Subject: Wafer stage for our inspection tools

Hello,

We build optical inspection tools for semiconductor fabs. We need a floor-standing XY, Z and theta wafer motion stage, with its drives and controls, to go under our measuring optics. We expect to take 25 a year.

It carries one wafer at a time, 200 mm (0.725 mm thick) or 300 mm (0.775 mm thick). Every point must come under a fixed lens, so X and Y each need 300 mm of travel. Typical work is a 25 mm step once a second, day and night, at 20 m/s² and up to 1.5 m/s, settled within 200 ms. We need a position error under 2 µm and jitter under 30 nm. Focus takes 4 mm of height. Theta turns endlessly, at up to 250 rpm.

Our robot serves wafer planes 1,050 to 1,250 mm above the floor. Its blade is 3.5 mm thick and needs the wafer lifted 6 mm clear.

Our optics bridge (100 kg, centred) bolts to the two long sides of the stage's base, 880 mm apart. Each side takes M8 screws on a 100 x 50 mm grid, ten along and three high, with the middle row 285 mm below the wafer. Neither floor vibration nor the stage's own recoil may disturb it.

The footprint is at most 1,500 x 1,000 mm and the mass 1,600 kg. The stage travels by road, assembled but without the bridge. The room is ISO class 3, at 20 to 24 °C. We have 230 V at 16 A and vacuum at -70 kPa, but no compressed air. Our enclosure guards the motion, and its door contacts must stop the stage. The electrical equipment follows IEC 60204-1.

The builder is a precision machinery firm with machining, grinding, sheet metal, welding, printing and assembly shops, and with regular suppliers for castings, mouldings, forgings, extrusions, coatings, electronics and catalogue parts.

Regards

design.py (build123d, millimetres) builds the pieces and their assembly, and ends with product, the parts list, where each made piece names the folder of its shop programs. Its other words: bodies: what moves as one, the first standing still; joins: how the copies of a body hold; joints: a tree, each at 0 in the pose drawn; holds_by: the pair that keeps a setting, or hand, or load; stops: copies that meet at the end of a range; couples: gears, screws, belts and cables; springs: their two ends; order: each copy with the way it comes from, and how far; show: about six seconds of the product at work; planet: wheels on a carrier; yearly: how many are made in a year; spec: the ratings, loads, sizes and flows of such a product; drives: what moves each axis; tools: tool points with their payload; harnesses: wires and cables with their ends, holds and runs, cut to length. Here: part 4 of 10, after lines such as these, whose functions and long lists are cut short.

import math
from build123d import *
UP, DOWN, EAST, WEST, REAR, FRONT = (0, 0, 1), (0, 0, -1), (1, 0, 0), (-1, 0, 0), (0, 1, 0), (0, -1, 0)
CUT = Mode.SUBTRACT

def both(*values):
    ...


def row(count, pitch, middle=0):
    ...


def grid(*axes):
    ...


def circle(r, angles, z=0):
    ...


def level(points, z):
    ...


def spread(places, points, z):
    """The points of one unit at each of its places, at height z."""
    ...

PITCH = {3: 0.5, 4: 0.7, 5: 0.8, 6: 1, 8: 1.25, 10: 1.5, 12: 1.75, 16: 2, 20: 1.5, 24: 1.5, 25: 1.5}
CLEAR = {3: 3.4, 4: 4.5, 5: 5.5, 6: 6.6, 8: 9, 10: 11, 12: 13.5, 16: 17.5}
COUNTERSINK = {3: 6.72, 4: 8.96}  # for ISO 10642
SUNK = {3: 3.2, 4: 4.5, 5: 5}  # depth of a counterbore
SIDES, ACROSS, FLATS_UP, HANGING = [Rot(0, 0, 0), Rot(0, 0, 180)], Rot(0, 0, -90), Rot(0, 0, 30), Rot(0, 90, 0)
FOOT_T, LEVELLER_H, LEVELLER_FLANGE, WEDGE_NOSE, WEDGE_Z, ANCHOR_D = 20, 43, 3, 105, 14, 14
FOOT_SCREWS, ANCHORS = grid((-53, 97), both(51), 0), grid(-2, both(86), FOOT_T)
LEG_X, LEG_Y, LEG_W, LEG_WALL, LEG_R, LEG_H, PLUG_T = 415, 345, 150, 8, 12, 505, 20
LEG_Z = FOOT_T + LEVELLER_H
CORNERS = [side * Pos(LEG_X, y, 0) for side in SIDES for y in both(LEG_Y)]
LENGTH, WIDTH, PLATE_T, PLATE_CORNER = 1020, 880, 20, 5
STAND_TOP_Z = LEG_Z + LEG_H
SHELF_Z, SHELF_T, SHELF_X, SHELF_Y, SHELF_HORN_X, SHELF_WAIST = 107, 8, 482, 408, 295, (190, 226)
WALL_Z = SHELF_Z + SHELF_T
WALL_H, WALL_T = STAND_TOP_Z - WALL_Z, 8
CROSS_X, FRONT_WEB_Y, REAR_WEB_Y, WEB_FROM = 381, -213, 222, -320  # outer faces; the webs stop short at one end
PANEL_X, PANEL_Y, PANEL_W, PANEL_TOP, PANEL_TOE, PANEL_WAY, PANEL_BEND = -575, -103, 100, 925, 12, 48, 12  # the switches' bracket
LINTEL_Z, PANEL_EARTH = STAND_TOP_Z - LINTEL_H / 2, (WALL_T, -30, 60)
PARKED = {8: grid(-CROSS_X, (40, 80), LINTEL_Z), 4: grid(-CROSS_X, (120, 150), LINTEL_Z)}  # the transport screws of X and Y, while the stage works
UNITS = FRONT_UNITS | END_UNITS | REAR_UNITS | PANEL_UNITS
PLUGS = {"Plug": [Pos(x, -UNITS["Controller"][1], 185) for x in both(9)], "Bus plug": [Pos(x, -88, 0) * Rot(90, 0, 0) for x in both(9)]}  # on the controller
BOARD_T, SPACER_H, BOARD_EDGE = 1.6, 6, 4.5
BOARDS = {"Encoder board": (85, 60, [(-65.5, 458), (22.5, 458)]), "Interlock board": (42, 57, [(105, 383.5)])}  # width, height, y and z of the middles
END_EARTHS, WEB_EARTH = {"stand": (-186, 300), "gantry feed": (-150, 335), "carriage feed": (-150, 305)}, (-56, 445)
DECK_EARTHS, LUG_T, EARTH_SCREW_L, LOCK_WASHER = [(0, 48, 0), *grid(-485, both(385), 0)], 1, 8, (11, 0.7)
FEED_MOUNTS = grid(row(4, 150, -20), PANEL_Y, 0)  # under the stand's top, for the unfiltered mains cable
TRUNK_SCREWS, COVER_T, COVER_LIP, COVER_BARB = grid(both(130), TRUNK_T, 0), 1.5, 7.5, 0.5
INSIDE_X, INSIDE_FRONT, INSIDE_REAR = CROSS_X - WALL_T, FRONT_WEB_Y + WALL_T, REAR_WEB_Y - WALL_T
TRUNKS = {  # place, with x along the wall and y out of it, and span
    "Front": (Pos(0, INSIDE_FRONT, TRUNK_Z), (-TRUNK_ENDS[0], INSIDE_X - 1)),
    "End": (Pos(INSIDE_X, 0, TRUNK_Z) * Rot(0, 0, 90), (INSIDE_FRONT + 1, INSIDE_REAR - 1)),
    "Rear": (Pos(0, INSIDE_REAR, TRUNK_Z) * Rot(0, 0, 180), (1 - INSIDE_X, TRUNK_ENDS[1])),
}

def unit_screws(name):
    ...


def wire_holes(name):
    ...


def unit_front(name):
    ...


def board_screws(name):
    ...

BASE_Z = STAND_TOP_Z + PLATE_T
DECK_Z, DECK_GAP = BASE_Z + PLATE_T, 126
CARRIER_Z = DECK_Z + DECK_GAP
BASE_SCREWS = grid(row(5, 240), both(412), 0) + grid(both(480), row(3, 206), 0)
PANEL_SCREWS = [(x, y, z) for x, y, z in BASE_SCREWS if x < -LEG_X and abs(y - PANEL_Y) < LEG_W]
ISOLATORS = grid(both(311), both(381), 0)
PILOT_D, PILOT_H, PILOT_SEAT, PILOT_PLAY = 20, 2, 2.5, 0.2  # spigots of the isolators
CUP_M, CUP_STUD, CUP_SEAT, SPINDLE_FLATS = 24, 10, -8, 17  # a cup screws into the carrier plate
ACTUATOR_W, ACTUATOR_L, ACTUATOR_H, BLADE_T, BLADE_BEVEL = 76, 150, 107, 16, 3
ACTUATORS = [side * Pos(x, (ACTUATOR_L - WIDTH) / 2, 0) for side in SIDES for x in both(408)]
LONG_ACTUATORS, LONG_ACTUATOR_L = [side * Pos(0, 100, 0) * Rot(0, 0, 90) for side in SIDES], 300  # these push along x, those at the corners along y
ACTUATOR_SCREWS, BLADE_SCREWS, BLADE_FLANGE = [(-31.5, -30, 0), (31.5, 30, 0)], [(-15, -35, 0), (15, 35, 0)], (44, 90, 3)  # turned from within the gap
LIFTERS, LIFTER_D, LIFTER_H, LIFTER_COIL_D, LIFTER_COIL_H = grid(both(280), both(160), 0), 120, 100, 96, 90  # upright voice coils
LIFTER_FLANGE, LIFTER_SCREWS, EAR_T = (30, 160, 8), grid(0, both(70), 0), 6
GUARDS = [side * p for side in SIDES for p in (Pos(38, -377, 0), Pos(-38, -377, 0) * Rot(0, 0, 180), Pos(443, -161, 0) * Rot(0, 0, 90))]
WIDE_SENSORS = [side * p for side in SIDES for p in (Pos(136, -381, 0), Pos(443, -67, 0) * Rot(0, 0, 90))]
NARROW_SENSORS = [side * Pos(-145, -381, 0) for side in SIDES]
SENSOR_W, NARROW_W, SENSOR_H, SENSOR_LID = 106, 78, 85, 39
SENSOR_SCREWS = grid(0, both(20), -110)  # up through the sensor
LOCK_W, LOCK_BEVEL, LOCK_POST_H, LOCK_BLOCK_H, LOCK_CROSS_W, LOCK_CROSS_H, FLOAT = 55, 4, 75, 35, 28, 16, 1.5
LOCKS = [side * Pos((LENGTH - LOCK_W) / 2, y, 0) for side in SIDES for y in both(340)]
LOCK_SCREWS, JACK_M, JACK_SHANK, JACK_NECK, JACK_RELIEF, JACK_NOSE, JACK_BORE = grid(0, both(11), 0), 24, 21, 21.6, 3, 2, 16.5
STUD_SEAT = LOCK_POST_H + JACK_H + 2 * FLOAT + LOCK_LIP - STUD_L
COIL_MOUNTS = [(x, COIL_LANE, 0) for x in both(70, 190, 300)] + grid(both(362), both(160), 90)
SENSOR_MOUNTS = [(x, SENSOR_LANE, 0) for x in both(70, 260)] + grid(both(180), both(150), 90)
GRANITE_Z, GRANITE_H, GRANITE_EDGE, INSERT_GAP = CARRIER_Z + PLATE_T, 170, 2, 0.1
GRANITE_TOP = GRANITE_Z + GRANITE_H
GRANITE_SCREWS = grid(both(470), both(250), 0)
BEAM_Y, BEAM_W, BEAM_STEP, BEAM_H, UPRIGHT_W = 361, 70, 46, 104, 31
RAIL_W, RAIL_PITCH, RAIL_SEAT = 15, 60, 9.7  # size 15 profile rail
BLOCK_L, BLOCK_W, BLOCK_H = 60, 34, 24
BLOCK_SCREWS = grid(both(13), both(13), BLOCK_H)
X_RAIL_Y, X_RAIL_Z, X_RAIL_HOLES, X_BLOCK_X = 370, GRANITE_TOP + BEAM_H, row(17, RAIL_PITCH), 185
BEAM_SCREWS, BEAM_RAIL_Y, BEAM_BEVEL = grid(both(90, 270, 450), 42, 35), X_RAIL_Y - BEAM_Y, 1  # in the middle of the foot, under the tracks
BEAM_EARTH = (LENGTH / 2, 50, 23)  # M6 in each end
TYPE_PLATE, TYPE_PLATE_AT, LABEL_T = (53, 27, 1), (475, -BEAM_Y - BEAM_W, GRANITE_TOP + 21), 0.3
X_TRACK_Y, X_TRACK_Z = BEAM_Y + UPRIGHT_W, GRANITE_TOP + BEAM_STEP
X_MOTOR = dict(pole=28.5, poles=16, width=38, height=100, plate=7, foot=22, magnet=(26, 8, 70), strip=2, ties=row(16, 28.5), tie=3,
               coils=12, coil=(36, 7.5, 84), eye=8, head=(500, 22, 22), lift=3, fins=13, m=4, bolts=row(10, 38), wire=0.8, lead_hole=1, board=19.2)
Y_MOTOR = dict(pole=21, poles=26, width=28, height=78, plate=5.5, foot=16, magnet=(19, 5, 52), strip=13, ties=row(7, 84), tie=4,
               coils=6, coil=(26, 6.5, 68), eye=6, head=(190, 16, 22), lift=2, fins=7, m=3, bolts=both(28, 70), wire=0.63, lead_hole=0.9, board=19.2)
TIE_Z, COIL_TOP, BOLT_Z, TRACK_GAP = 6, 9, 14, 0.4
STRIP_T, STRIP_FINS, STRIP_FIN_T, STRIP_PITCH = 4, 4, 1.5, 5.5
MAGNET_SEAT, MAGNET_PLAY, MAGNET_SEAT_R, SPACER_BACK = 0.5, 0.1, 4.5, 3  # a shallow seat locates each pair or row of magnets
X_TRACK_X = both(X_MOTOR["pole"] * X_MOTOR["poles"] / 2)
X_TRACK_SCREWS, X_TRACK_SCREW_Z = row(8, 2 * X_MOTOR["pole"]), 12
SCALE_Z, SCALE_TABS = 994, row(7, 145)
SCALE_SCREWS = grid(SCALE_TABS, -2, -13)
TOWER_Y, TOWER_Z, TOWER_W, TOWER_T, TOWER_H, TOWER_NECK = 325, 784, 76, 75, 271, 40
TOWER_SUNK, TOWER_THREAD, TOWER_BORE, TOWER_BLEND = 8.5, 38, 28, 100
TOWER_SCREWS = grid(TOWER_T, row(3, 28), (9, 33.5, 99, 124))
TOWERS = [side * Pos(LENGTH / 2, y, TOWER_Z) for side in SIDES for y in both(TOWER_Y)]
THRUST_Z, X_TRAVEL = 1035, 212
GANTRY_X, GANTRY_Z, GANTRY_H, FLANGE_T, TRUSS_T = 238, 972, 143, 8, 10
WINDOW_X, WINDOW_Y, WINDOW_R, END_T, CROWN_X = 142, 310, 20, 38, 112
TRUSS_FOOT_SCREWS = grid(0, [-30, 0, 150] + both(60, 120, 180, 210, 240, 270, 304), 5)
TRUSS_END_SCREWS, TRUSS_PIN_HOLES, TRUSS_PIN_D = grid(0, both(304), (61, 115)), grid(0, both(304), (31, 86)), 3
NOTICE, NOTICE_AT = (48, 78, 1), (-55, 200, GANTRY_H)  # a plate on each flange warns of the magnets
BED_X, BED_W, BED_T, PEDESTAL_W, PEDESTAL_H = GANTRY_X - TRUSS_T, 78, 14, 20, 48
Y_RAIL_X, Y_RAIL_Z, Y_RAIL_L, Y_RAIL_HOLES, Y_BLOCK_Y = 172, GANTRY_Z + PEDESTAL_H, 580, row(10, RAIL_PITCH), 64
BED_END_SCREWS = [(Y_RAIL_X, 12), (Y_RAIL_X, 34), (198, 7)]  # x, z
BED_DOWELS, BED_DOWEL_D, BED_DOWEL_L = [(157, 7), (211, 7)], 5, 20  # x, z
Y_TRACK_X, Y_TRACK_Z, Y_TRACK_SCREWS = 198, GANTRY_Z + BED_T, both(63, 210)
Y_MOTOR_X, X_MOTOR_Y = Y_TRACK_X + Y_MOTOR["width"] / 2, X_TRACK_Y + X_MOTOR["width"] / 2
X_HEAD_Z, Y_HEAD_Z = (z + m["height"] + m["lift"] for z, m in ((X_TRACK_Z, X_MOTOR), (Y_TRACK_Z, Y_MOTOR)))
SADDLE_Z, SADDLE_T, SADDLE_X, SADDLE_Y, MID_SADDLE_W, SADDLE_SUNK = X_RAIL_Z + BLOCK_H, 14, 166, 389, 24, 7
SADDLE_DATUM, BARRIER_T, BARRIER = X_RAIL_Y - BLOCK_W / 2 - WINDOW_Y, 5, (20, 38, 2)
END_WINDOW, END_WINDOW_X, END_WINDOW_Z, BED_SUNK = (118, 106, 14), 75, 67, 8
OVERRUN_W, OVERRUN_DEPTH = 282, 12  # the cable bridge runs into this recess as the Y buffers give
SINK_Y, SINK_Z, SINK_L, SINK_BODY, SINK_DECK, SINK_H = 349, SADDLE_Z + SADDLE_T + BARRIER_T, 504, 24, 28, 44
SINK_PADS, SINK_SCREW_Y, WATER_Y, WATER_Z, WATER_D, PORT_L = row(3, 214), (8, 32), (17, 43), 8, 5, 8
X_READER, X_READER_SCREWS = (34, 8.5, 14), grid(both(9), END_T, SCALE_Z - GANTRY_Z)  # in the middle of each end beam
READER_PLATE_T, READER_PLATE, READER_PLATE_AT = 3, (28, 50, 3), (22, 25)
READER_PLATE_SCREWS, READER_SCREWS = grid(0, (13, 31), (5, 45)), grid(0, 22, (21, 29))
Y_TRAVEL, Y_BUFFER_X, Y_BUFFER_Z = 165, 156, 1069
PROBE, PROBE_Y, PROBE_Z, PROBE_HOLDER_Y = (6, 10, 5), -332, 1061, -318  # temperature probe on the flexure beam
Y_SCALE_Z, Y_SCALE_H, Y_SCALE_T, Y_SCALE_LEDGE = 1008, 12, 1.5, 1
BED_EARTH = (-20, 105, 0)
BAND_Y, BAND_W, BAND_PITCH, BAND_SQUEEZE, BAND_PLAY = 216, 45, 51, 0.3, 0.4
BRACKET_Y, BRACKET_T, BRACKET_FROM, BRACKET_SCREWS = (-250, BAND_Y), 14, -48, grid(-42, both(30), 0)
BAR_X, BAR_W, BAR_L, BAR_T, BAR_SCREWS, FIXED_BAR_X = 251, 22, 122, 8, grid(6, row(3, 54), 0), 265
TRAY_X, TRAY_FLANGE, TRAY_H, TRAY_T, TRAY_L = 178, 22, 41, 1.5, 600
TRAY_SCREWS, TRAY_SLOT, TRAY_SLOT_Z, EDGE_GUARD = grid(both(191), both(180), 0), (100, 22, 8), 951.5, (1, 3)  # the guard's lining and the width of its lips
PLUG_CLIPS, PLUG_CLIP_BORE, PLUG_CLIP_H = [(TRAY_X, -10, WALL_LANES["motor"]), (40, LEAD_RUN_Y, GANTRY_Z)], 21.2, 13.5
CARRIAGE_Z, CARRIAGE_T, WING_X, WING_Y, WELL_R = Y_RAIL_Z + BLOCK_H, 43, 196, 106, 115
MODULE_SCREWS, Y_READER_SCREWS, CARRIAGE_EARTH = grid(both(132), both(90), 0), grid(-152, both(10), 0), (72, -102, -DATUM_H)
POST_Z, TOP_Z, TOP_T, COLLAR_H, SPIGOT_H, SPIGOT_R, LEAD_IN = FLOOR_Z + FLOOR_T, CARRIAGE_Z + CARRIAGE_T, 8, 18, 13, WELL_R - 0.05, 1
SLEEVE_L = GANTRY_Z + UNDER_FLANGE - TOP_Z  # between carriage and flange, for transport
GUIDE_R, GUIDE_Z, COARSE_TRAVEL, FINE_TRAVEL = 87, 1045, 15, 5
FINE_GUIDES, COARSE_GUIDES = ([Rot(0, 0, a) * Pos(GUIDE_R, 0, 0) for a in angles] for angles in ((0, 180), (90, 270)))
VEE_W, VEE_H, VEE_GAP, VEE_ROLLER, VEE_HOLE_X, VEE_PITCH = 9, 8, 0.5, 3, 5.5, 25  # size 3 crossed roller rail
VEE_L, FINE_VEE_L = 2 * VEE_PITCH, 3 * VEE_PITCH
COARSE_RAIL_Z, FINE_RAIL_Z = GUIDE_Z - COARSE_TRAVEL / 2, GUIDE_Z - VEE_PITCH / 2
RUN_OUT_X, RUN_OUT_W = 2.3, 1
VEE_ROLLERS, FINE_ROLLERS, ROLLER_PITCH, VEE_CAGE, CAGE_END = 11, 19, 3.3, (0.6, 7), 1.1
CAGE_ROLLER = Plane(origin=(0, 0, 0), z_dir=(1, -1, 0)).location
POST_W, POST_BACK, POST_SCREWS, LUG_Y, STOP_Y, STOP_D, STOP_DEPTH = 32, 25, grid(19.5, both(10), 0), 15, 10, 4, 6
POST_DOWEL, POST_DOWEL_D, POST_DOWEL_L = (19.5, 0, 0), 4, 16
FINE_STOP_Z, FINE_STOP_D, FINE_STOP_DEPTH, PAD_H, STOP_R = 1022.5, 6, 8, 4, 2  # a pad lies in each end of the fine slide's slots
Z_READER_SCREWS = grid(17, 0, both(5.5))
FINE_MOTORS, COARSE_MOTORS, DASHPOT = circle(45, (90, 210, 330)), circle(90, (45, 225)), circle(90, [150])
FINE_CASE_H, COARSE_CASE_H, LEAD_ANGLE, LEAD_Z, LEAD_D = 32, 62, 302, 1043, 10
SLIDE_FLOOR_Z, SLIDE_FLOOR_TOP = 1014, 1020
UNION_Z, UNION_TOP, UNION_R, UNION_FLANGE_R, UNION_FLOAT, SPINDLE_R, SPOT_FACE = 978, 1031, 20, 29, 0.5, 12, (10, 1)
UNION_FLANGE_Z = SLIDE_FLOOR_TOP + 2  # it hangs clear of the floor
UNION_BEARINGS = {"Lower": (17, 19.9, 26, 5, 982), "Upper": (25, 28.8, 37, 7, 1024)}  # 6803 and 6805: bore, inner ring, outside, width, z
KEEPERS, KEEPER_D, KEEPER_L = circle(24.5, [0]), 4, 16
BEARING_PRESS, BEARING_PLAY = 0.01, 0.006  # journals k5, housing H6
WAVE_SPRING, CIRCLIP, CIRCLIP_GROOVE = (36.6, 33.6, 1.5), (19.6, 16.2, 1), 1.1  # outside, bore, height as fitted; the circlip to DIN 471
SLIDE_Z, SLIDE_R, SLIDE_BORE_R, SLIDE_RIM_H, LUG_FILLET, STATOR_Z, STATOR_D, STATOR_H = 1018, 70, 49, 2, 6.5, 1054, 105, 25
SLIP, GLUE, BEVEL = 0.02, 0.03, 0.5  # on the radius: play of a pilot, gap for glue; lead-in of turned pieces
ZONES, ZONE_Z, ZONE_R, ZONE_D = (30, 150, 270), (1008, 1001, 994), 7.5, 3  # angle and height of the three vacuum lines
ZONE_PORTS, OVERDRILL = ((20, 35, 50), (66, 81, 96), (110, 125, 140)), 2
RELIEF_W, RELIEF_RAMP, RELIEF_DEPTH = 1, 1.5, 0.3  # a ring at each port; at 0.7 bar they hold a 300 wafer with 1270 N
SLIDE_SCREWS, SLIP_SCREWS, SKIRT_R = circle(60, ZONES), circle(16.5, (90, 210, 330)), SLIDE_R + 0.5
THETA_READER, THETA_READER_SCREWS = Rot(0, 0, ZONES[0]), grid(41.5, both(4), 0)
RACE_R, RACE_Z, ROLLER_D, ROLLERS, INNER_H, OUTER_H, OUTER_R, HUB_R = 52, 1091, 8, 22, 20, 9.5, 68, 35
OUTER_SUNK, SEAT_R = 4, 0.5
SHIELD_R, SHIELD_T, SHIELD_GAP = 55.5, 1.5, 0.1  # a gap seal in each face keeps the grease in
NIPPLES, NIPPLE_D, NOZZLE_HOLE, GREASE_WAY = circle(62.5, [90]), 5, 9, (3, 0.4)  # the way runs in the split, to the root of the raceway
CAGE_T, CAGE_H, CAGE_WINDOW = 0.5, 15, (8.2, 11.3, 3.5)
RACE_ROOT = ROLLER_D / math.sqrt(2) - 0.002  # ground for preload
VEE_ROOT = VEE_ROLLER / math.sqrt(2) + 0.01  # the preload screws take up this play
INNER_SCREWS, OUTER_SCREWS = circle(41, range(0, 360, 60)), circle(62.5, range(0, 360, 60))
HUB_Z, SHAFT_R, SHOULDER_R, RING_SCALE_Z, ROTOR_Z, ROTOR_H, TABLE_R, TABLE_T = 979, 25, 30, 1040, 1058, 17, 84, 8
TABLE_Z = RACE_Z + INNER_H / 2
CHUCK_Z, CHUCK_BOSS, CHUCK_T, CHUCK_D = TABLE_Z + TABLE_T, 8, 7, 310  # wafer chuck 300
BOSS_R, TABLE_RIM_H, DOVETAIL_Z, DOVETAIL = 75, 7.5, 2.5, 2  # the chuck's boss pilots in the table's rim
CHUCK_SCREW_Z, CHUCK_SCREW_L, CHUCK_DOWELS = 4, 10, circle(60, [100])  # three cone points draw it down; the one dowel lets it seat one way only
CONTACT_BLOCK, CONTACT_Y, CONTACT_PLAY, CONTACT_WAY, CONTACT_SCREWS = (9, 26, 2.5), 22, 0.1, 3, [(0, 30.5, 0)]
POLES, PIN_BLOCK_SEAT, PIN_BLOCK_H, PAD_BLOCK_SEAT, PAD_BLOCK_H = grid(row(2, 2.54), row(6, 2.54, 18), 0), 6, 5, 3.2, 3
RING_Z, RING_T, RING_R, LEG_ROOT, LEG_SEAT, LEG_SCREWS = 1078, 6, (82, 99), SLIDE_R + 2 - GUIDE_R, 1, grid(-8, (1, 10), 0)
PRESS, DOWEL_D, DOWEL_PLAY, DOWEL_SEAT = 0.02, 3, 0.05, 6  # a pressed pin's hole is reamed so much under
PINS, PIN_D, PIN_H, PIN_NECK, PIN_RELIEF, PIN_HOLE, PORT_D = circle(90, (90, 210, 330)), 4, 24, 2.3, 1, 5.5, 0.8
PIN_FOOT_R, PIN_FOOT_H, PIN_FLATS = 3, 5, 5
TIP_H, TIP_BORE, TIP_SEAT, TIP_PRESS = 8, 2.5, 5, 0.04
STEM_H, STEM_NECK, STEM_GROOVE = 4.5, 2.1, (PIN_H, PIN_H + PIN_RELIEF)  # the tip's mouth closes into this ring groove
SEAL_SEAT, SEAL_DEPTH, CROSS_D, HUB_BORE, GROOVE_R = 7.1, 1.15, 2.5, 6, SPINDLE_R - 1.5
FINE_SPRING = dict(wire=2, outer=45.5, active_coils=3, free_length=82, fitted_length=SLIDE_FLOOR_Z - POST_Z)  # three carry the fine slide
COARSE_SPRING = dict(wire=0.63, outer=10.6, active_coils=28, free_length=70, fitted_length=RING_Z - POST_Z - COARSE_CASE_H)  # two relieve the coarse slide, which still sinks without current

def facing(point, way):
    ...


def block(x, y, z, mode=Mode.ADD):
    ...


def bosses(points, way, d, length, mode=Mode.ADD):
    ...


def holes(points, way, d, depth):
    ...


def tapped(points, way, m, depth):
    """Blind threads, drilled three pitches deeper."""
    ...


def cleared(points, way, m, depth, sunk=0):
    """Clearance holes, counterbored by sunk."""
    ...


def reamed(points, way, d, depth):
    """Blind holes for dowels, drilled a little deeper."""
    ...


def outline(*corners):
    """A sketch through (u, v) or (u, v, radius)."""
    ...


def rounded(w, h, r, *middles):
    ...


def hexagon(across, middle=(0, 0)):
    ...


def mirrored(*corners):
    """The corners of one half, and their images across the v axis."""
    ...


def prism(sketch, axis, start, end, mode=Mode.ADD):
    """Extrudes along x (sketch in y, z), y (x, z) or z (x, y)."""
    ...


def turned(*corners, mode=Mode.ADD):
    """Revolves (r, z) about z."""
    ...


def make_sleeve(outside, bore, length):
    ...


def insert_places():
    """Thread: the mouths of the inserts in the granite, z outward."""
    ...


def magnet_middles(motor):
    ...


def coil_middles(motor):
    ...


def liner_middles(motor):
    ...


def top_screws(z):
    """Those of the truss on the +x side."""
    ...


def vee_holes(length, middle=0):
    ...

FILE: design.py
def make_guide_post():
    """One pattern of holes serves the fine and the coarse guides."""
    w, h, z, rail = POST_W / 2, TOP_Z - SPIGOT_H - POST_Z, GUIDE_Z - POST_Z, vee_holes(FINE_VEE_L, FINE_RAIL_Z - POST_Z)
    with BuildPart() as p:
        prism(outline((VEE_GAP, -w), (POST_BACK, -w), (POST_BACK, w), (VEE_W, w), (VEE_W, -VEE_H / 2), (VEE_GAP, -VEE_H / 2)), "z", 0, h)
        for end, way in ((0, UP), (h, DOWN)):
            tapped(level(POST_SCREWS, end), way, 4, 10)
            reamed(level([POST_DOWEL], end), way, POST_DOWEL_D - PRESS, POST_DOWEL_L / 2 + 1)
        tapped(grid(VEE_HOLE_X, -VEE_H / 2, rail), FRONT, 3, 7)
        holes(grid(POST_BACK, 0, rail), WEST, 4, POST_BACK - VEE_W)  # preload screws
        for d, stop in ((STOP_D, GUIDE_Z), (FINE_STOP_D, FINE_STOP_Z)):
            holes([(POST_BACK, STOP_Y, stop - POST_Z)], WEST, d - PRESS, POST_BACK - VEE_W)
        tapped([(x, w, z + v) for x, _, v in Z_READER_SCREWS], FRONT, 3, 7.5)
    return p.part


def vee_rail(length):
    mouth = VEE_ROOT - VEE_GAP
    with BuildSketch() as run_out:
        SlotOverall(2 * RUN_OUT_X, RUN_OUT_W)
    with BuildPart() as p:
        prism(outline((VEE_GAP, -VEE_H / 2), (VEE_W, -VEE_H / 2), (VEE_W, VEE_H / 2), (VEE_GAP, VEE_H / 2), (VEE_GAP, mouth), (VEE_ROOT, 0), (VEE_GAP, -mouth)), "z", *both(length / 2))
        prism(run_out.sketch, "z", *both(length / 2), CUT)  # run-out for the grinding wheel
        cleared(grid(VEE_HOLE_X, VEE_H / 2, vee_holes(length)), FRONT, 3, VEE_H, SUNK[3])
        for s in (-1, 1):
            tapped([(VEE_W / 2 + VEE_GAP, 0, s * length / 2)], (0, 0, -s), 3, 6)
    return p.part


def make_v_rail():
    return vee_rail(VEE_L)


def make_fine_rail():
    return vee_rail(FINE_VEE_L)


def make_end_screw():
    with BuildPart() as p:
        turned((0, -5), (1.5, -5), (1.5, 0), (3.9, 0), (3.9, 2), (0, 2))
        prism(hexagon(2), "z", 0.5, 2, CUT)
    return p.part


def make_roller_cage(count):
    """Its rollers are crossed in turn; the middle one is a piece of its own."""
    with BuildPart() as p:
        Box(*VEE_CAGE, count * ROLLER_PITCH + 2 * CAGE_END)
        with Locations(*[facing((0, 0, z), (1, (-1) ** k, 0)) for k, z in enumerate(row(count, ROLLER_PITCH)) if z]):
            Cylinder(VEE_ROLLER / 2, VEE_ROLLER - 0.2)
        with Locations(CAGE_ROLLER):
            Cylinder(VEE_ROLLER / 2 + 0.03, VEE_ROLLER - 0.14, mode=CUT)
    return p.part


def lug_section(root):
    return outline((root, -VEE_H / 2), (-VEE_W, -VEE_H / 2), (-VEE_W, VEE_H / 2), (-VEE_GAP, VEE_H / 2), (-VEE_GAP, LUG_Y), (root, LUG_Y))


def rail_lugs(guides, root, span, screws, slot, depth):
    """A slide's lugs: seat and shoulder for the moving rail, and the slot for the stop pin."""
    for guide in guides:
        frame = Plane(guide)
        prism(guide * lug_section(root), "z", *span)
        extrude(guide * (Plane.YZ * slot), amount=depth, dir=-frame.x_dir, mode=CUT)
        tapped([frame.from_local_coords((-VEE_HOLE_X, VEE_H / 2, z)) for z in screws], frame.y_dir, 3, 7)


def make_stop_pad():
    w = (FINE_STOP_D + 1) / 2
    with BuildPart() as p:
        prism(outline(*mirrored((w, 0), (w, PAD_H, STOP_R))), "x", -FINE_STOP_DEPTH, -VEE_GAP)
    return p.part


def make_coarse_slide():
    """The ring that carries the lift pins; a leg stands in a groove under each of its two flats."""
    with BuildSketch() as bore:
        Circle(RING_R[0])
        Rectangle(2 * RING_R[1], 2 * (GUIDE_R + LEG_ROOT), mode=Mode.INTERSECT)
        fillet(bore.vertices().filter_by(lambda v: abs(v.Y) > 1), 20)
    with BuildPart() as p:
        bosses([(0, 0, 0)], UP, 2 * RING_R[1], RING_T)
        prism(bore.sketch, "z", 0, RING_T, CUT)
        for s in (-1, 1):
            block(both(RING_R[1]), (s * (GUIDE_R + LEG_ROOT - 1), s * (GUIDE_R - VEE_GAP)), (0, LEG_SEAT), CUT)
        holes(PINS, UP, 3, RING_T)
        cleared(level(COARSE_MOTORS + DASHPOT, RING_T) + spread(COARSE_GUIDES, LEG_SCREWS, RING_T), DOWN, 3, RING_T, SUNK[3])
    return p.part


def make_coarse_leg():
    rail = COARSE_RAIL_Z - RING_Z
    slot = rounded(STOP_D + 1, COARSE_TRAVEL + STOP_D, STOP_R, (STOP_Y, rail))
    with BuildPart() as p:
        block((LEG_ROOT, -VEE_GAP), (-VEE_H / 2, LUG_Y), (-10, LEG_SEAT))
        rail_lugs([Pos(0, 0, 0)], LEG_ROOT, (rail - VEE_L / 2, 0), vee_holes(VEE_L, rail), slot, STOP_DEPTH)
        tapped(level(LEG_SCREWS, LEG_SEAT), DOWN, 3, 7)
    return p.part


def make_lift_pin():
    stem, neck, barb, top = (TIP_BORE + TIP_PRESS) / 2, STEM_NECK / 2, STEM_GROOVE[1], PIN_H + STEM_H
    with BuildPart() as p:
        turned((0, -RING_T), (1.2, -RING_T), (1.5, 0.3 - RING_T), (1.5, -PIN_RELIEF), (PIN_NECK / 2, -PIN_RELIEF), (PIN_NECK / 2, 0),
               (PIN_FOOT_R, 0), (PIN_FOOT_R, PIN_FOOT_H), (PIN_D / 2, PIN_FOOT_H + 1), (PIN_D / 2, PIN_H),
               (neck, PIN_H), (neck, barb), (stem, barb), (stem, top - BEVEL), (neck, top), (0, top))
        for s in (-1, 1):
            block((s * PIN_FLATS / 2, s * PIN_FOOT_R), both(PIN_FOOT_R), (1, PIN_H), CUT)
    return p.part


def make_pin_tip():
    with BuildPart() as p:
        turned((0, 0), (PIN_D / 2, 0), (PIN_D / 2, TIP_H, 0.8), (0, TIP_H))
        holes([(0, 0, 0)], UP, TIP_BORE, TIP_SEAT)
        holes([(0, 0, 0)], UP, TIP_BORE - 0.2, TIP_SEAT + 1)
    return p.part


def make_fine_slide():
    """Its lugs reach down past its floor, for the long rails."""
    top, shoulder, ring, stator = RACE_Z - OUTER_H - SLIDE_Z, STATOR_Z - SLIDE_Z, OUTER_R + SLIP, STATOR_D / 2 + GLUE
    rail = FINE_RAIL_Z - SLIDE_Z
    span, slot = row(2, FINE_VEE_L, rail), rounded(FINE_STOP_D + 1, FINE_TRAVEL + FINE_STOP_D + 2 * PAD_H, STOP_R, (STOP_Y, FINE_STOP_Z - FINE_TRAVEL / 2 - SLIDE_Z))
    with BuildPart() as p:
        turned((SLIDE_BORE_R, 0), (SLIDE_R, 0), (SLIDE_R, top + SLIDE_RIM_H), (ring, top + SLIDE_RIM_H), (ring, top), (stator, top), (stator, shoulder), (SLIDE_BORE_R, shoulder))
        for guide in FINE_GUIDES:
            prism(guide * lug_section(SLIDE_R - 6 - GUIDE_R), "z", 0, span[1])
        fillet([e for e in p.edges().filter_by(Axis.Z) if abs(math.hypot(e.center().X, e.center().Y) - SLIDE_R) < 0.01 and abs(e.center().Y) > 1], LUG_FILLET)
        extrude(p.faces().sort_by(Axis.Z)[0], amount=-span[0])
        holes([(0, 0, 0)], DOWN, 2 * SKIRT_R, -span[0])
        rail_lugs(FINE_GUIDES, SLIDE_R + 1 - GUIDE_R, span, vee_holes(FINE_VEE_L, rail), slot, FINE_STOP_DEPTH)
        tapped(SLIDE_SCREWS, UP, 4, 10)
        tapped(level(OUTER_SCREWS, top), DOWN, 4, 12)
        holes(circle(SLIDE_R, [LEAD_ANGLE], LEAD_Z - SLIDE_Z), circle(-1, [LEAD_ANGLE])[0], LEAD_D, SLIDE_R / 2)  # for the leads of stator and read head
    return p.part


def make_slide_floor():
    """Its spigot pilots in the fine slide; the union hangs free in its bore."""
    bore, pilot, rim, top = UNION_R + UNION_FLOAT, SLIDE_BORE_R - PILOT_PLAY / 2, SLIDE_Z - SLIDE_FLOOR_Z, SLIDE_FLOOR_TOP - SLIDE_FLOOR_Z
    with BuildPart() as p:
        turned((bore, 0), (SLIDE_R, 0), (SLIDE_R, rim), (pilot, rim), (pilot, top - BEVEL), (pilot - BEVEL, top), (bore, top))
        cleared(SLIDE_SCREWS + FINE_MOTORS, UP, 4, top)
        with Locations(*on([THETA_READER], THETA_READER_SCREWS, DOWN)):
            CounterSinkHole(CLEAR[3] / 2, COUNTERSINK[3] / 2, top, 90)
        holes(KEEPERS, UP, KEEPER_D - PRESS, top)
    return p.part


def union_seats():
    """Radius and floor of the lower bearing's seat, and of the upper one's with its wave spring."""
    (_, _, lower, width, low), (_, _, upper, _, high) = UNION_BEARINGS.values()
    return ((lower + BEARING_PLAY) / 2, low + width - UNION_Z), ((upper + BEARING_PLAY) / 2, high - WAVE_SPRING[2] - UNION_Z)

def make_union():
    """It hangs on the hub's spindle on two spring-loaded bearings, which keep the gap of 0.02 that seals the three ring grooves. A loose pin stops it turning."""
    flange, top, ((lower, low), (upper, high)) = UNION_FLANGE_Z - UNION_Z, UNION_TOP - UNION_Z, union_seats()
    with BuildPart() as p:
        turned((lower, BEVEL), (lower + BEVEL, 0), (UNION_R - BEVEL, 0), (UNION_R, BEVEL), (UNION_R, flange), (UNION_FLANGE_R, flange), (UNION_FLANGE_R, top),
               (upper + BEVEL, top), (upper, top - BEVEL), (upper, high), (SPINDLE_R + SLIP + BEVEL, high), (SPINDLE_R + SLIP, high - BEVEL), (SPINDLE_R + SLIP, low), (lower, low))
        for angle, z in zip(ZONES, ZONE_Z):
            mouth, inward = circle(UNION_R, [angle], z - UNION_Z), circle(-1, [angle])[0]
            holes(mouth, inward, *SPOT_FACE)
            holes(mouth, inward, 5, 10)
        holes(level(KEEPERS, top), DOWN, KEEPER_D + 2 * UNION_FLOAT, top - flange)
        tapped(SLIP_SCREWS, UP, 3, 7.5)
    return p.part


def make_voice_case(d, height, bore, depth):
    with BuildPart() as p:
        turned((0, 0), (d / 2, 0), (d / 2, height), (bore / 2, height), (bore / 2, height - depth), (0, height - depth))
        holes([(0, 0, 0)], UP, 4, 8)
    return p.part


def make_voice_mover(d, length, m):
    with BuildPart() as p:
        bosses([(0, 0, 0)], DOWN, d, length)
        holes([(0, 0, 0)], DOWN, m, 9)
    return p.part


def make_z_reader():
    with BuildPart() as p:
        block((-11, 22), (0, 10), both(9))
        cleared(Z_READER_SCREWS, REAR, 3, 10)
    return p.part


def make_z_scale():
    with BuildPart() as p:
        block((-10, -2), (0, 0.4), both(16))
    return p.part


def make_theta_reader():
    with BuildPart() as p:
        block((35, 47.5), both(7.5), (0, RING_SCALE_Z + 10 - SLIDE_FLOOR_TOP))
        holes(THETA_READER_SCREWS, UP, 3, 8)
    return p.part


def inner_ring_section():
    """Its bore and its raceway, each as (r, z) from below."""
    r, h, mouth = RACE_R - VEE_GAP, INNER_H / 2, RACE_ROOT - VEE_GAP
    return [(HUB_R, -h), (HUB_R, h - BEVEL), (HUB_R + BEVEL, h)], [(r, -h), (r, -mouth), (RACE_R - RACE_ROOT, 0), (r, mouth), (r, h)]


def outer_ring_section():
    """Its raceway with the shield's seat, and its outside, each as (r, z) from below."""
    r, seat = RACE_R + VEE_GAP, OUTER_H - SHIELD_T
    return [(RACE_R + RACE_ROOT, 0), (r, RACE_ROOT - VEE_GAP), (r, seat), (SHIELD_R, seat), (SHIELD_R, OUTER_H)], [(OUTER_R, 0), (OUTER_R, OUTER_H - BEVEL), (OUTER_R - BEVEL, OUTER_H)]


def make_inner_ring():
    bore, raceway = inner_ring_section()
    with BuildPart() as p:
        turned(*raceway, *bore[::-1])
        holes(level(INNER_SCREWS, INNER_H / 2), DOWN, 4, 12)
        holes(level(INNER_SCREWS, INNER_H / 2), DOWN, 4 - PITCH[4], INNER_H)
    return p.part


def make_outer_ring():
    """One half; the other is the same, turned over."""
    raceway, outside = outer_ring_section()
    with BuildPart() as p:
        turned(*outside, *raceway[::-1])
        cleared(level(OUTER_SCREWS, OUTER_H), DOWN, 4, OUTER_H, OUTER_SUNK)
        fillet(p.edges().filter_by_position(Axis.Z, *[OUTER_H - OUTER_SUNK] * 2).group_by(SortBy.RADIUS)[-1], SEAT_R)  # against quench cracks
        holes(NIPPLES, UP, NIPPLE_D, OUTER_H)  # in the lower half, the fine slide's seat shuts it
        block(both(GREASE_WAY[0] / 2), (RACE_R, NIPPLES[0][1]), (0, GREASE_WAY[1]), CUT)
    return p.part


def make_bearing_shield():
    return make_sleeve(2 * (SHIELD_R - GLUE), 2 * (RACE_R - VEE_GAP + SHIELD_GAP), SHIELD_T)


def make_grease_nipple():
    """Flush, with a funnel for a pointed nozzle and a ball that shuts it."""
    r = NIPPLE_D / 2 - GLUE
    with BuildPart() as p:
        turned((0, -6), (r, -6), (r, 0), (1.8, 0), (0.8, -1), (0, -1))
    return p.part


def make_roller(d, length):
    with BuildPart() as p:
        Cylinder(d / 2, length)
    return p.part


def make_theta_cage():
    """A rolled strip that runs in the gap between the rings; its seam lies between two windows."""
    window = Plane.YZ * rounded(*CAGE_WINDOW)
    with BuildPart() as p:
        bosses([(0, 0, -CAGE_H / 2)], UP, 2 * RACE_R + CAGE_T, CAGE_H)
        holes([(0, 0, -CAGE_H / 2)], UP, 2 * RACE_R - CAGE_T, CAGE_H)
        extrude([(Rot(0, 0, 360 * k / ROLLERS) * Pos(RACE_R, 0, 0) * window).face() for k in range(ROLLERS)], amount=2 * CAGE_T, both=True, mode=CUT)
    return p.part


def spindle_section():
    """From below: the lower bearing's journal and shoulder, the sealing lands, the upper bearing's journal and shoulder."""
    (lower, _, _, width, low), (upper, _, _, height, z) = UNION_BEARINGS.values()
    a, b, step, seat = (lower + BEARING_PRESS) / 2, (upper + BEARING_PRESS) / 2, low + width - HUB_Z, z - HUB_Z
    return [(a - BEVEL, 0), (a, BEVEL), (a, step), (a + 1, step), (a + 1, step + BEVEL), (SPINDLE_R - BEVEL, step + BEVEL), (SPINDLE_R, step + 2 * BEVEL),
            (SPINDLE_R, seat - BEVEL), (b, seat), (b, seat + height), (b + 1.5, seat + height), (b + 1.5, RING_SCALE_Z - HUB_Z)]


def circlip_groove():
    """Its span on the hub, under the lower bearing."""
    z = UNION_BEARINGS["Lower"][-1] - HUB_Z
    return z - CIRCLIP_GROOVE, z


def contact_outline(play=0):
    w, length, r = CONTACT_BLOCK
    return rounded(w - play, length - play, r, (0, CONTACT_Y))


def make_hub():
    ring, shoulder, seat, table, top = (z - HUB_Z for z in (RING_SCALE_Z, ROTOR_Z + ROTOR_H, RACE_Z - INNER_H / 2, TABLE_Z, CHUCK_Z))
    shaft, fit, rim = SHAFT_R - SLIP, HUB_R - SLIP / 2, top + TABLE_RIM_H
    with BuildPart() as p:
        turned((HUB_BORE / 2, 0), *spindle_section(), (shaft - BEVEL, ring), (shaft, ring + BEVEL), (shaft, shoulder), (SHOULDER_R, shoulder), (SHOULDER_R, seat),
               (fit - BEVEL, seat), (fit, seat + BEVEL), (fit, table), (TABLE_R, table), (TABLE_R, rim), (BOSS_R + BEVEL, rim), (BOSS_R, rim - BEVEL), (BOSS_R, top), (HUB_BORE / 2, top))
        for angle, z in zip(ZONES, ZONE_Z):
            low, high = row(2, ZONE_D, z - HUB_Z)
            turned((GROOVE_R, low), (SPINDLE_R, low), (SPINDLE_R, high), (GROOVE_R, high), mode=CUT)
            holes(circle(ZONE_R, [angle], top), DOWN, ZONE_D, CHUCK_Z - z + OVERDRILL)
            holes(circle(ZONE_R, [angle], z - HUB_Z), circle(1, [angle])[0], CROSS_D, SPINDLE_R)
            holes(circle(TABLE_R, [angle], top + CHUCK_SCREW_Z), circle(-1, [angle])[0], 4, CHUCK_SCREW_L)
        holes(circle(ZONE_R, ZONES, top), DOWN, SEAL_SEAT, SEAL_DEPTH)  # seats of the 4 x 1.5 O-rings
        cleared(level(INNER_SCREWS, top), DOWN, 4, TABLE_T, SUNK[4])
        holes(level(CHUCK_DOWELS, top), DOWN, DOWEL_D - PRESS, TABLE_T)
        low, high = circlip_groove()
        turned((CIRCLIP[1] / 2, low), (SPINDLE_R, low), (SPINDLE_R, high), (CIRCLIP[1] / 2, high), mode=CUT)
        prism(contact_outline(), "z", top - PIN_BLOCK_SEAT, top, CUT)
        block(both(CONTACT_WAY / 2), (0, CONTACT_Y), (top - PIN_BLOCK_SEAT, top), CUT)  # for the leads from the bore
        tapped(level(CONTACT_SCREWS, top - PIN_BLOCK_SEAT), DOWN, 3, 6)
        holes(level(NIPPLES, top), DOWN, NOZZLE_HOLE, TABLE_T)  # over the bearing's nipple at the load angle
    return p.part


def chuck_section():
    r, top, pilot = CHUCK_D / 2, CHUCK_BOSS + CHUCK_T, BOSS_R - SLIP
    return ((0, 0), (pilot - BEVEL, 0), (pilot, BEVEL), (pilot, DOVETAIL_Z), (pilot - DOVETAIL, DOVETAIL_Z + DOVETAIL), (pilot - DOVETAIL, CHUCK_BOSS),
            (r - 1, CHUCK_BOSS), (r, CHUCK_BOSS + 1), (r, top - BEVEL), (r - BEVEL, top), (0, top))


def relief_section(r):
    """A vacuum ring; its flanks are ramps, so that no edge scratches the wafer."""
    top, (inner, outer) = CHUCK_BOSS + CHUCK_T, row(2, RELIEF_W, r)
    return [(inner - RELIEF_RAMP, top), (inner, top - RELIEF_DEPTH), (outer, top - RELIEF_DEPTH), (outer + RELIEF_RAMP, top)]


def make_chuck():
    """Three vacuum zones of three rings each; the inner two lie under a 200 wafer."""
    r, top = CHUCK_D / 2, CHUCK_BOSS + CHUCK_T
    channel = top - CHUCK_T / 2
    with BuildPart() as p:
        turned(*chuck_section())
        holes(level(PINS, top), DOWN, PIN_HOLE, CHUCK_T)
        for angle, ports in zip(ZONES, ZONE_PORTS):
            holes(circle(r, [angle], channel), circle(-1, [angle])[0], ZONE_D, r - ZONE_R + OVERDRILL)
            holes(circle(ZONE_R, [angle]), UP, CROSS_D, channel)
            holes([circle(port, [angle], top)[0] for port in ports], DOWN, PORT_D, CHUCK_T / 2)
            for port in ports:
                turned(*relief_section(port), mode=CUT)
        prism(contact_outline(), "z", 0, PAD_BLOCK_SEAT, CUT)
        tapped(level(CONTACT_SCREWS, PAD_BLOCK_SEAT), UP, 3, 6)  # left bare: its screw earths the chuck
        holes(CHUCK_DOWELS, UP, DOWEL_D + DOWEL_PLAY, DOWEL_SEAT)
        holes(CHUCK_DOWELS, UP, DOWEL_D + DOWEL_PLAY - 0.2, DOWEL_SEAT + 1)
    return p.part


def contact_block(height):
    prism(contact_outline(CONTACT_PLAY), "z", 0, height)
    with Locations(*level(CONTACT_SCREWS, height)):
        CounterSinkHole(CLEAR[3] / 2, COUNTERSINK[3] / 2, height, 90)


def make_chuck_plug():
    """Twelve flat pads; a Pt100 in its back lies on the pocket's floor."""
    with BuildPart() as p:
        contact_block(PAD_BLOCK_H)
        bosses(POLES, UP, 1.9, PAD_BLOCK_SEAT)
    return p.part


def make_chuck_socket():
    """Twelve spring pins, which the seated chuck presses in by half their stroke of 1.4."""
    with BuildPart() as p:
        contact_block(PIN_BLOCK_H)
        bosses(POLES, UP, 1.1, PIN_BLOCK_SEAT)
    return p.part


def make_slip_ring():
    with BuildPart() as p:
        turned((0, -20), (11, -20), (11, -2), (19.5, -2), (19.5, 0), (3, 0), (3, -12), (0, -12))
        cleared(SLIP_SCREWS, DOWN, 3, 2)
    return p.part


def make_spring(spring):
    return make_sleeve(spring["outer"], spring["outer"] - 2 * spring["wire"], spring["fitted_length"])


def make_fine_spring():
    return make_spring(FINE_SPRING)


def make_coarse_spring():
    return make_spring(COARSE_SPRING)


# Where each copy stands

def raised(places, z):
    return [Pos(0, 0, z) * p for p in places]


def at(places, points):
    return [p * Pos(*q) for p in places for q in points]


def on(places, points, way=UP):
    """Screws at the points of each place, their heads toward way."""
    return [p * facing(q, way) for p in places for q in points]


def placed(piece, places):
    return [p * piece for p in places]


def board_places(name):
    return [Pos(CROSS_X + SPACER_H, y, z) * Plane.YZ.location for y, z in BOARDS[name][2]]


def magnet_places(axis, motor):
    """For each track: the row on the yoke, then the row on the plate."""
    _, t, h = motor["magnet"]
    y = motor["plate"] - MAGNET_SEAT + t / 2
    return at(AT[f"{axis} yoke"], [(x, v, motor["height"] - h / 2) for v in (y, motor["width"] - y) for x in magnet_middles(motor)])


def block_places(rails, reach):
    """Two on each rail, their grease nipples outward."""
    return [rail * side * Pos(reach, 0, 0) for rail in AT[rails] for side in SIDES]


AT = {}

# Feet and stand
AT["Floor plate"] = CORNERS
AT["Leveller"] = raised(CORNERS, FOOT_T)
AT["Leveller screw"] = on(CORNERS, level(FOOT_SCREWS, FOOT_T + LEVELLER_FLANGE))
AT["Leveller nut"] = raised(CORNERS, LEG_Z + PLUG_T)
AT["Leg"] = raised(CORNERS, LEG_Z)
AT["Leg plug"] = AT["Leg"]
AT["Stand top"] = [Pos(0, 0, STAND_TOP_Z)]
AT["Shelf"] = [Pos(0, 0, SHELF_Z)]
AT["Front web"] = [Pos(0, INSIDE_FRONT, WALL_Z) * Plane.XZ.location]
AT["Rear web"] = [Pos(0, REAR_WEB_Y, WALL_Z) * Plane.XZ.location]
AT["End plate"] = [Pos(INSIDE_X, 0, WALL_Z) * Plane.YZ.location]
AT["Portal plate"] = [Pos(-CROSS_X, 0, WALL_Z) * Plane.YZ.location]
AT["Switch bracket"] = [Pos(PANEL_X, PANEL_Y, DECK_Z)]
AT["X transport washer"], AT["Y transport sleeve"] = ([facing(p, WEST) for p in places] for places in PARKED.values())
AT["X transport screw"] = at(AT["X transport washer"], [(0, 0, 2)])
AT["Y transport screw"] = at(AT["Y transport sleeve"], [(0, 0, SLEEVE_L)])

# Electrics
AT |= {name: [unit[3]] for name, unit in UNITS.items()}
AT["Unit screw"] = [p for name in UNITS for p in on(AT[name], [(x, WALL_T, z) for x, _, z in unit_screws(name)], REAR)]
AT |= {kind: [AT["Controller"][0] * place for place in places] for kind, places in PLUGS.items()}
AT["Encoder board"] = board_places("Encoder board")
AT["Interlock board"] = board_places("Interlock board")
AT["Board spacer"] = [p for name in BOARDS for p in on(AT[name], level(board_screws(name), -SPACER_H))]
AT["Board screw"] = [p for name in BOARDS for p in on(AT[name], board_screws(name))]
AT["Grommet"] = [AT[name][0] * Pos(0, WALL_T) * facing(hole, REAR) for name in UNITS for hole in wire_holes(name)]
AT["Gland"] = [Pos(-CROSS_X, PANEL_Y, LINTEL_Z) * Rot(0, -90, 0)] + at(AT["Switch bracket"], [(PANEL_WAY, 0, WALL_T)])
EARTHS = {name: facing((INSIDE_X, y, z), WEST) for name, (y, z) in END_EARTHS.items()} | {"deck feed": facing((WEB_EARTH[0], INSIDE_REAR, WEB_EARTH[1]), FRONT)}
EARTHS |= dict(zip(("deck", "front beam feed", "rear beam feed"), on([Pos(0, 0, CARRIER_Z)], DECK_EARTHS, DOWN)))
EARTHS |= dict(zip(("front beam", "rear beam"), [facing(p, WEST) for p in grid(-BEAM_EARTH[0], both(BEAM_Y + BEAM_EARTH[1]), GRANITE_TOP + BEAM_EARTH[2])]))
EARTHS |= {"gantry": Pos(BED_X, 0, GANTRY_Z) * facing(BED_EARTH, DOWN), "carriage": Pos(0, 0, CARRIAGE_Z) * facing(CARRIAGE_EARTH, DOWN), "bracket": AT["Switch bracket"][0] * facing(PANEL_EARTH, EAST)}
AT["Earth screw"] = at(EARTHS.values(), [(0, 0, LUG_T)])
AT["Switch knob"] = on(AT["Main switch"], [unit_front("Main switch")], FRONT)
AT["Stop head"] = on(AT["Stop button"], [unit_front("Stop button")], FRONT)
AT |= {f"{wall} {part}": [place] for wall, (place, _) in TRUNKS.items() for part in ("duct", "duct cover")}
AT["Duct screw"] = on([place for place, _ in TRUNKS.values()], TRUNK_SCREWS, REAR)

# Isolation deck
AT["Base plate"] = [Pos(0, 0, BASE_Z)]
AT["Base washer"] = on(AT["Base plate"], level([p for p in BASE_SCREWS if p not in PANEL_SCREWS], PLATE_T) + level(PANEL_SCREWS, PLATE_T + WALL_T))
AT["Base screw"] = raised(AT["Base washer"], 2)
AT["Isolator"] = on(AT["Base plate"], level(ISOLATORS, PLATE_T))
AT["Isolator cup"] = raised(AT["Isolator"], DECK_GAP)
AT["Cup screw"] = raised(AT["Isolator cup"], CUP_SEAT)
AT["Actuator yoke"] = raised(ACTUATORS, DECK_Z)
AT["Actuator coil"] = raised(ACTUATORS, CARRIER_Z)
AT["Long actuator yoke"] = raised(LONG_ACTUATORS, DECK_Z)
AT["Long actuator coil"] = raised(LONG_ACTUATORS, CARRIER_Z)
AT["Actuator screw"] = on(AT["Actuator yoke"] + AT["Long actuator yoke"], level(ACTUATOR_SCREWS, ACTUATOR_H))
AT["Lifter case"] = at([Pos(0, 0, DECK_Z)], LIFTERS)
AT["Lifter coil"] = [p * SIDES[p.position.Y > 0] for p in raised(AT["Lifter case"], DECK_GAP)]
AT["Lifter screw"] = on(AT["Lifter case"], level(LIFTER_SCREWS, EAR_T)) + on(AT["Lifter case"], level(LIFTER_SCREWS, DECK_GAP - EAR_T), DOWN)
AT["Wide sensor"] = raised(WIDE_SENSORS, CARRIER_Z)
AT["Wide sensor lid"] = raised(WIDE_SENSORS, CARRIER_Z - SENSOR_H)
AT["Narrow sensor"] = raised(NARROW_SENSORS, CARRIER_Z)
AT["Narrow sensor lid"] = raised(NARROW_SENSORS, CARRIER_Z - SENSOR_H)
AT["Hanger screw"] = on(AT["Actuator coil"] + AT["Long actuator coil"], level(BLADE_SCREWS, -EAR_T), DOWN)
AT["Sensor screw"] = on(AT["Wide sensor"] + AT["Narrow sensor"], SENSOR_SCREWS, DOWN)
AT["Lattice guard"] = raised(GUARDS, CARRIER_Z)
AT["Lock post"] = raised(LOCKS, DECK_Z)
AT["Lock jack"] = raised(AT["Lock post"], LOCK_POST_H)
AT["Lock stud"] = raised(AT["Lock post"], STUD_SEAT)
AT["Lock block"] = raised(LOCKS, CARRIER_Z)
AT["Deck screw"] = on(AT["Base plate"], level(ISOLATORS, PLATE_T / 2) + spread(LOCKS, LOCK_SCREWS, PLATE_T / 2), DOWN)
AT["Lock screw"] = on(AT["Lock block"], level(LOCK_SCREWS, PLATE_T / 2))
AT["Carrier plate"] = [Pos(0, 0, CARRIER_Z)]
AT["Tie mount"] = [Pos(x, y, CARRIER_Z) * Rot(0, 0, angle - 90) * HANGING for x, y, angle in COIL_MOUNTS + SENSOR_MOUNTS]
AT["Tie mount"] += [Pos(x, y, STAND_TOP_Z) * ACROSS * HANGING for x, y, _ in FEED_MOUNTS]

# Granite and X axis
AT["Granite"] = [Pos(0, 0, GRANITE_Z)]
AT["Insert M4"] = raised(insert_places()[4], GRANITE_Z)
AT["Insert M8"] = raised(insert_places()[8], GRANITE_Z)
AT["Insert M12"] = raised(insert_places()[12], GRANITE_Z)
AT["Granite screw"] = on(AT["Carrier plate"], GRANITE_SCREWS, DOWN)
AT["X beam"] = [side * Pos(0, BEAM_Y, GRANITE_TOP) for side in SIDES]
AT["Beam screw"] = on(AT["X beam"], BEAM_SCREWS)
AT["Type plate"] = [Pos(*TYPE_PLATE_AT) * Plane.XZ.location]
AT["X yoke"] = [side * Pos(x, X_TRACK_Y, X_TRACK_Z) for side in SIDES for x in X_TRACK_X]
AT["X yoke plate"] = at(AT["X yoke"], [(0, X_MOTOR["width"], 0)])
AT["X magnet"] = magnet_places("X", X_MOTOR)
AT["X yoke screw"] = on(AT["X yoke plate"], grid(X_MOTOR["ties"], 0, TIE_Z), REAR)
AT["X track screw"] = on(AT["X yoke plate"], grid(X_TRACK_SCREWS, -SUNK[5], X_TRACK_SCREW_Z), REAR)
AT["X rail"] = [side * Pos(0, X_RAIL_Y, X_RAIL_Z) for side in SIDES]
AT["X rail screw"] = on(AT["X rail"], grid(X_RAIL_HOLES, 0, RAIL_SEAT))
AT["X scale"] = [side * Pos(0, BEAM_Y, SCALE_Z) for side in SIDES]
AT["Scale screw"] = on(AT["X scale"], SCALE_SCREWS, FRONT)
AT["Stop tower"] = TOWERS
AT["Tower screw"] = on(TOWERS, [(x - TOWER_SUNK, y, z) for x, y, z in TOWER_SCREWS], EAST)
AT["X buffer"] = on(SIDES, grid(GANTRY_X + X_TRAVEL, both(TOWER_Y), THRUST_Z), EAST)
AT["X buffer cap"] = AT["X buffer"]
AT["X buffer nut"] = [p * FLATS_UP for p in on(TOWERS, [(0, 0, THRUST_Z - TOWER_Z)], WEST)]

# Gantry
AT["X block"] = block_places("X rail", X_BLOCK_X)
GANTRY_ENDS = [side * Pos(0, WINDOW_Y, GANTRY_Z) for side in SIDES]
AT["End beam"], AT["Flexure beam"] = GANTRY_ENDS[:1], GANTRY_ENDS[1:]
AT["X block screw"] = on(AT["X block"], level(BLOCK_SCREWS, BLOCK_H + SADDLE_T - SADDLE_SUNK))
AT["Y bed"] = [side * Pos(BED_X, 0, GANTRY_Z) for side in SIDES]
AT["Bed screw"] = on(GANTRY_ENDS, [(s * x, END_T - BED_SUNK, z) for s in (-1, 1) for x, z in BED_END_SCREWS], REAR)
AT["Bed dowel"] = on(AT["Y bed"], [(x - BED_X, y - BED_DOWEL_L / 2, z) for y in both(WINDOW_Y) for x, z in BED_DOWELS], REAR)
AT["Truss"] = [side * Pos(GANTRY_X, 0, GANTRY_Z) for side in SIDES]
AT["Warning plate"] = at(AT["Truss"], [NOTICE_AT])

AT["Flange screw"] = on(SIDES, top_screws(GANTRY_Z + GANTRY_H - SUNK[4]))
AT["Wall screw"] = on(AT["Truss"], [(-SUNK[4], y, z) for _, y, z in TRUSS_FOOT_SCREWS + TRUSS_END_SCREWS], EAST)
AT["Y yoke"] = [side * Pos(Y_TRACK_X, 0, Y_TRACK_Z) * ACROSS for side in SIDES]
AT["Y yoke plate"] = at(AT["Y yoke"], [(0, Y_MOTOR["width"], 0)])
AT["Y magnet"] = magnet_places("Y", Y_MOTOR)
AT["Y yoke screw"] = on(AT["Y yoke plate"], grid(Y_MOTOR["ties"], 0, TIE_Z), REAR)
AT["Y track screw"] = on(SIDES, grid(Y_MOTOR_X, Y_TRACK_SCREWS, GANTRY_Z + SUNK[4]), DOWN)
AT["Y rail"] = [side * Pos(Y_RAIL_X, 0, Y_RAIL_Z) * ACROSS for side in SIDES]
AT["Y rail screw"] = on(AT["Y rail"], grid(Y_RAIL_HOLES, 0, RAIL_SEAT))
AT["Y scale"] = [Pos(PEDESTAL_W / 2 - Y_RAIL_X, 0, Y_SCALE_Z)]
AT["Y buffer"] = on(SIDES, grid(both(Y_BUFFER_X), WING_Y + Y_TRAVEL, Y_BUFFER_Z), REAR)
AT["Y buffer cap"] = AT["Y buffer"]
AT["Y buffer nut"] = on(SIDES, grid(both(Y_BUFFER_X), WINDOW_Y, Y_BUFFER_Z), FRONT)
AT["X reader"] = GANTRY_ENDS
AT["X head screw"] = on(GANTRY_ENDS, [(x, OVERRUN_DEPTH, z) for x, _, z in X_READER_SCREWS], FRONT)
AT["X interface"] = at(AT["End beam"], [(GANTRY_X, 0, 0)])
AT["Reader plate"] = AT["X interface"]
AT["X reader screw"] = on(AT["Reader plate"], [(READER_PLATE_T, y, z) for _, y, z in READER_PLATE_SCREWS + READER_SCREWS], EAST)
AT["Heat sink"] = [side * Pos(0, SINK_Y, SINK_Z) for side in SIDES]
AT["Barrier"] = at(AT["Heat sink"], grid(SINK_PADS, 0, -BARRIER_T))
AT["Sink screw"] = on(AT["Heat sink"], grid(SINK_PADS, SINK_SCREW_Y, SINK_DECK - SUNK[5]))
AT["Water fitting"] = [p for s in (1, -1) for p in on(AT["Heat sink"], grid(s * SINK_L / 2, WATER_Y, WATER_Z), (s, 0, 0))]
AT["X forcer"] = [side * Pos(0, X_MOTOR_Y, X_HEAD_Z) for side in SIDES]
AT["X spine"] = AT["X forcer"]
AT["X liner"] = at(AT["X spine"], liner_middles(X_MOTOR))
AT["X coil"] = at(AT["X forcer"], coil_middles(X_MOTOR))
AT["X phase board"] = raised(AT["X forcer"], X_MOTOR["board"])
AT["X thermistor"] = AT["X forcer"]
AT["X skin"] = AT["X forcer"]
AT["X fin strip"] = at(AT["X forcer"], [(0, X_MOTOR["head"][1] / 2, 0)])
AT["X forcer screw"] = on(AT["X fin strip"], grid(X_MOTOR["bolts"], STRIP_T, BOLT_Z), REAR)
AT["Plug clip"] = [Pos(*PLUG_CLIPS[0]), Pos(*PLUG_CLIPS[1]) * ACROSS * HANGING]
AT["Beam probe"] = [Pos(GANTRY_X, PROBE_Y, PROBE_Z)]
AT["Cable tray"] = [Pos(0, 0, GANTRY_Z)]
AT["Edge guard"] = [Pos(TRAY_X, BAND_Y, TRAY_SLOT_Z)]
AT["Tray screw"] = on(AT["Cable tray"], level(TRAY_SCREWS, -TRAY_T), DOWN)
AT["Cable bracket"] = [Pos(BAR_X, y, GANTRY_Z) for y in BRACKET_Y]
AT["Bracket screw"] = on(AT["Cable bracket"], level(BRACKET_SCREWS, SUNK[4] - BRACKET_T), DOWN)
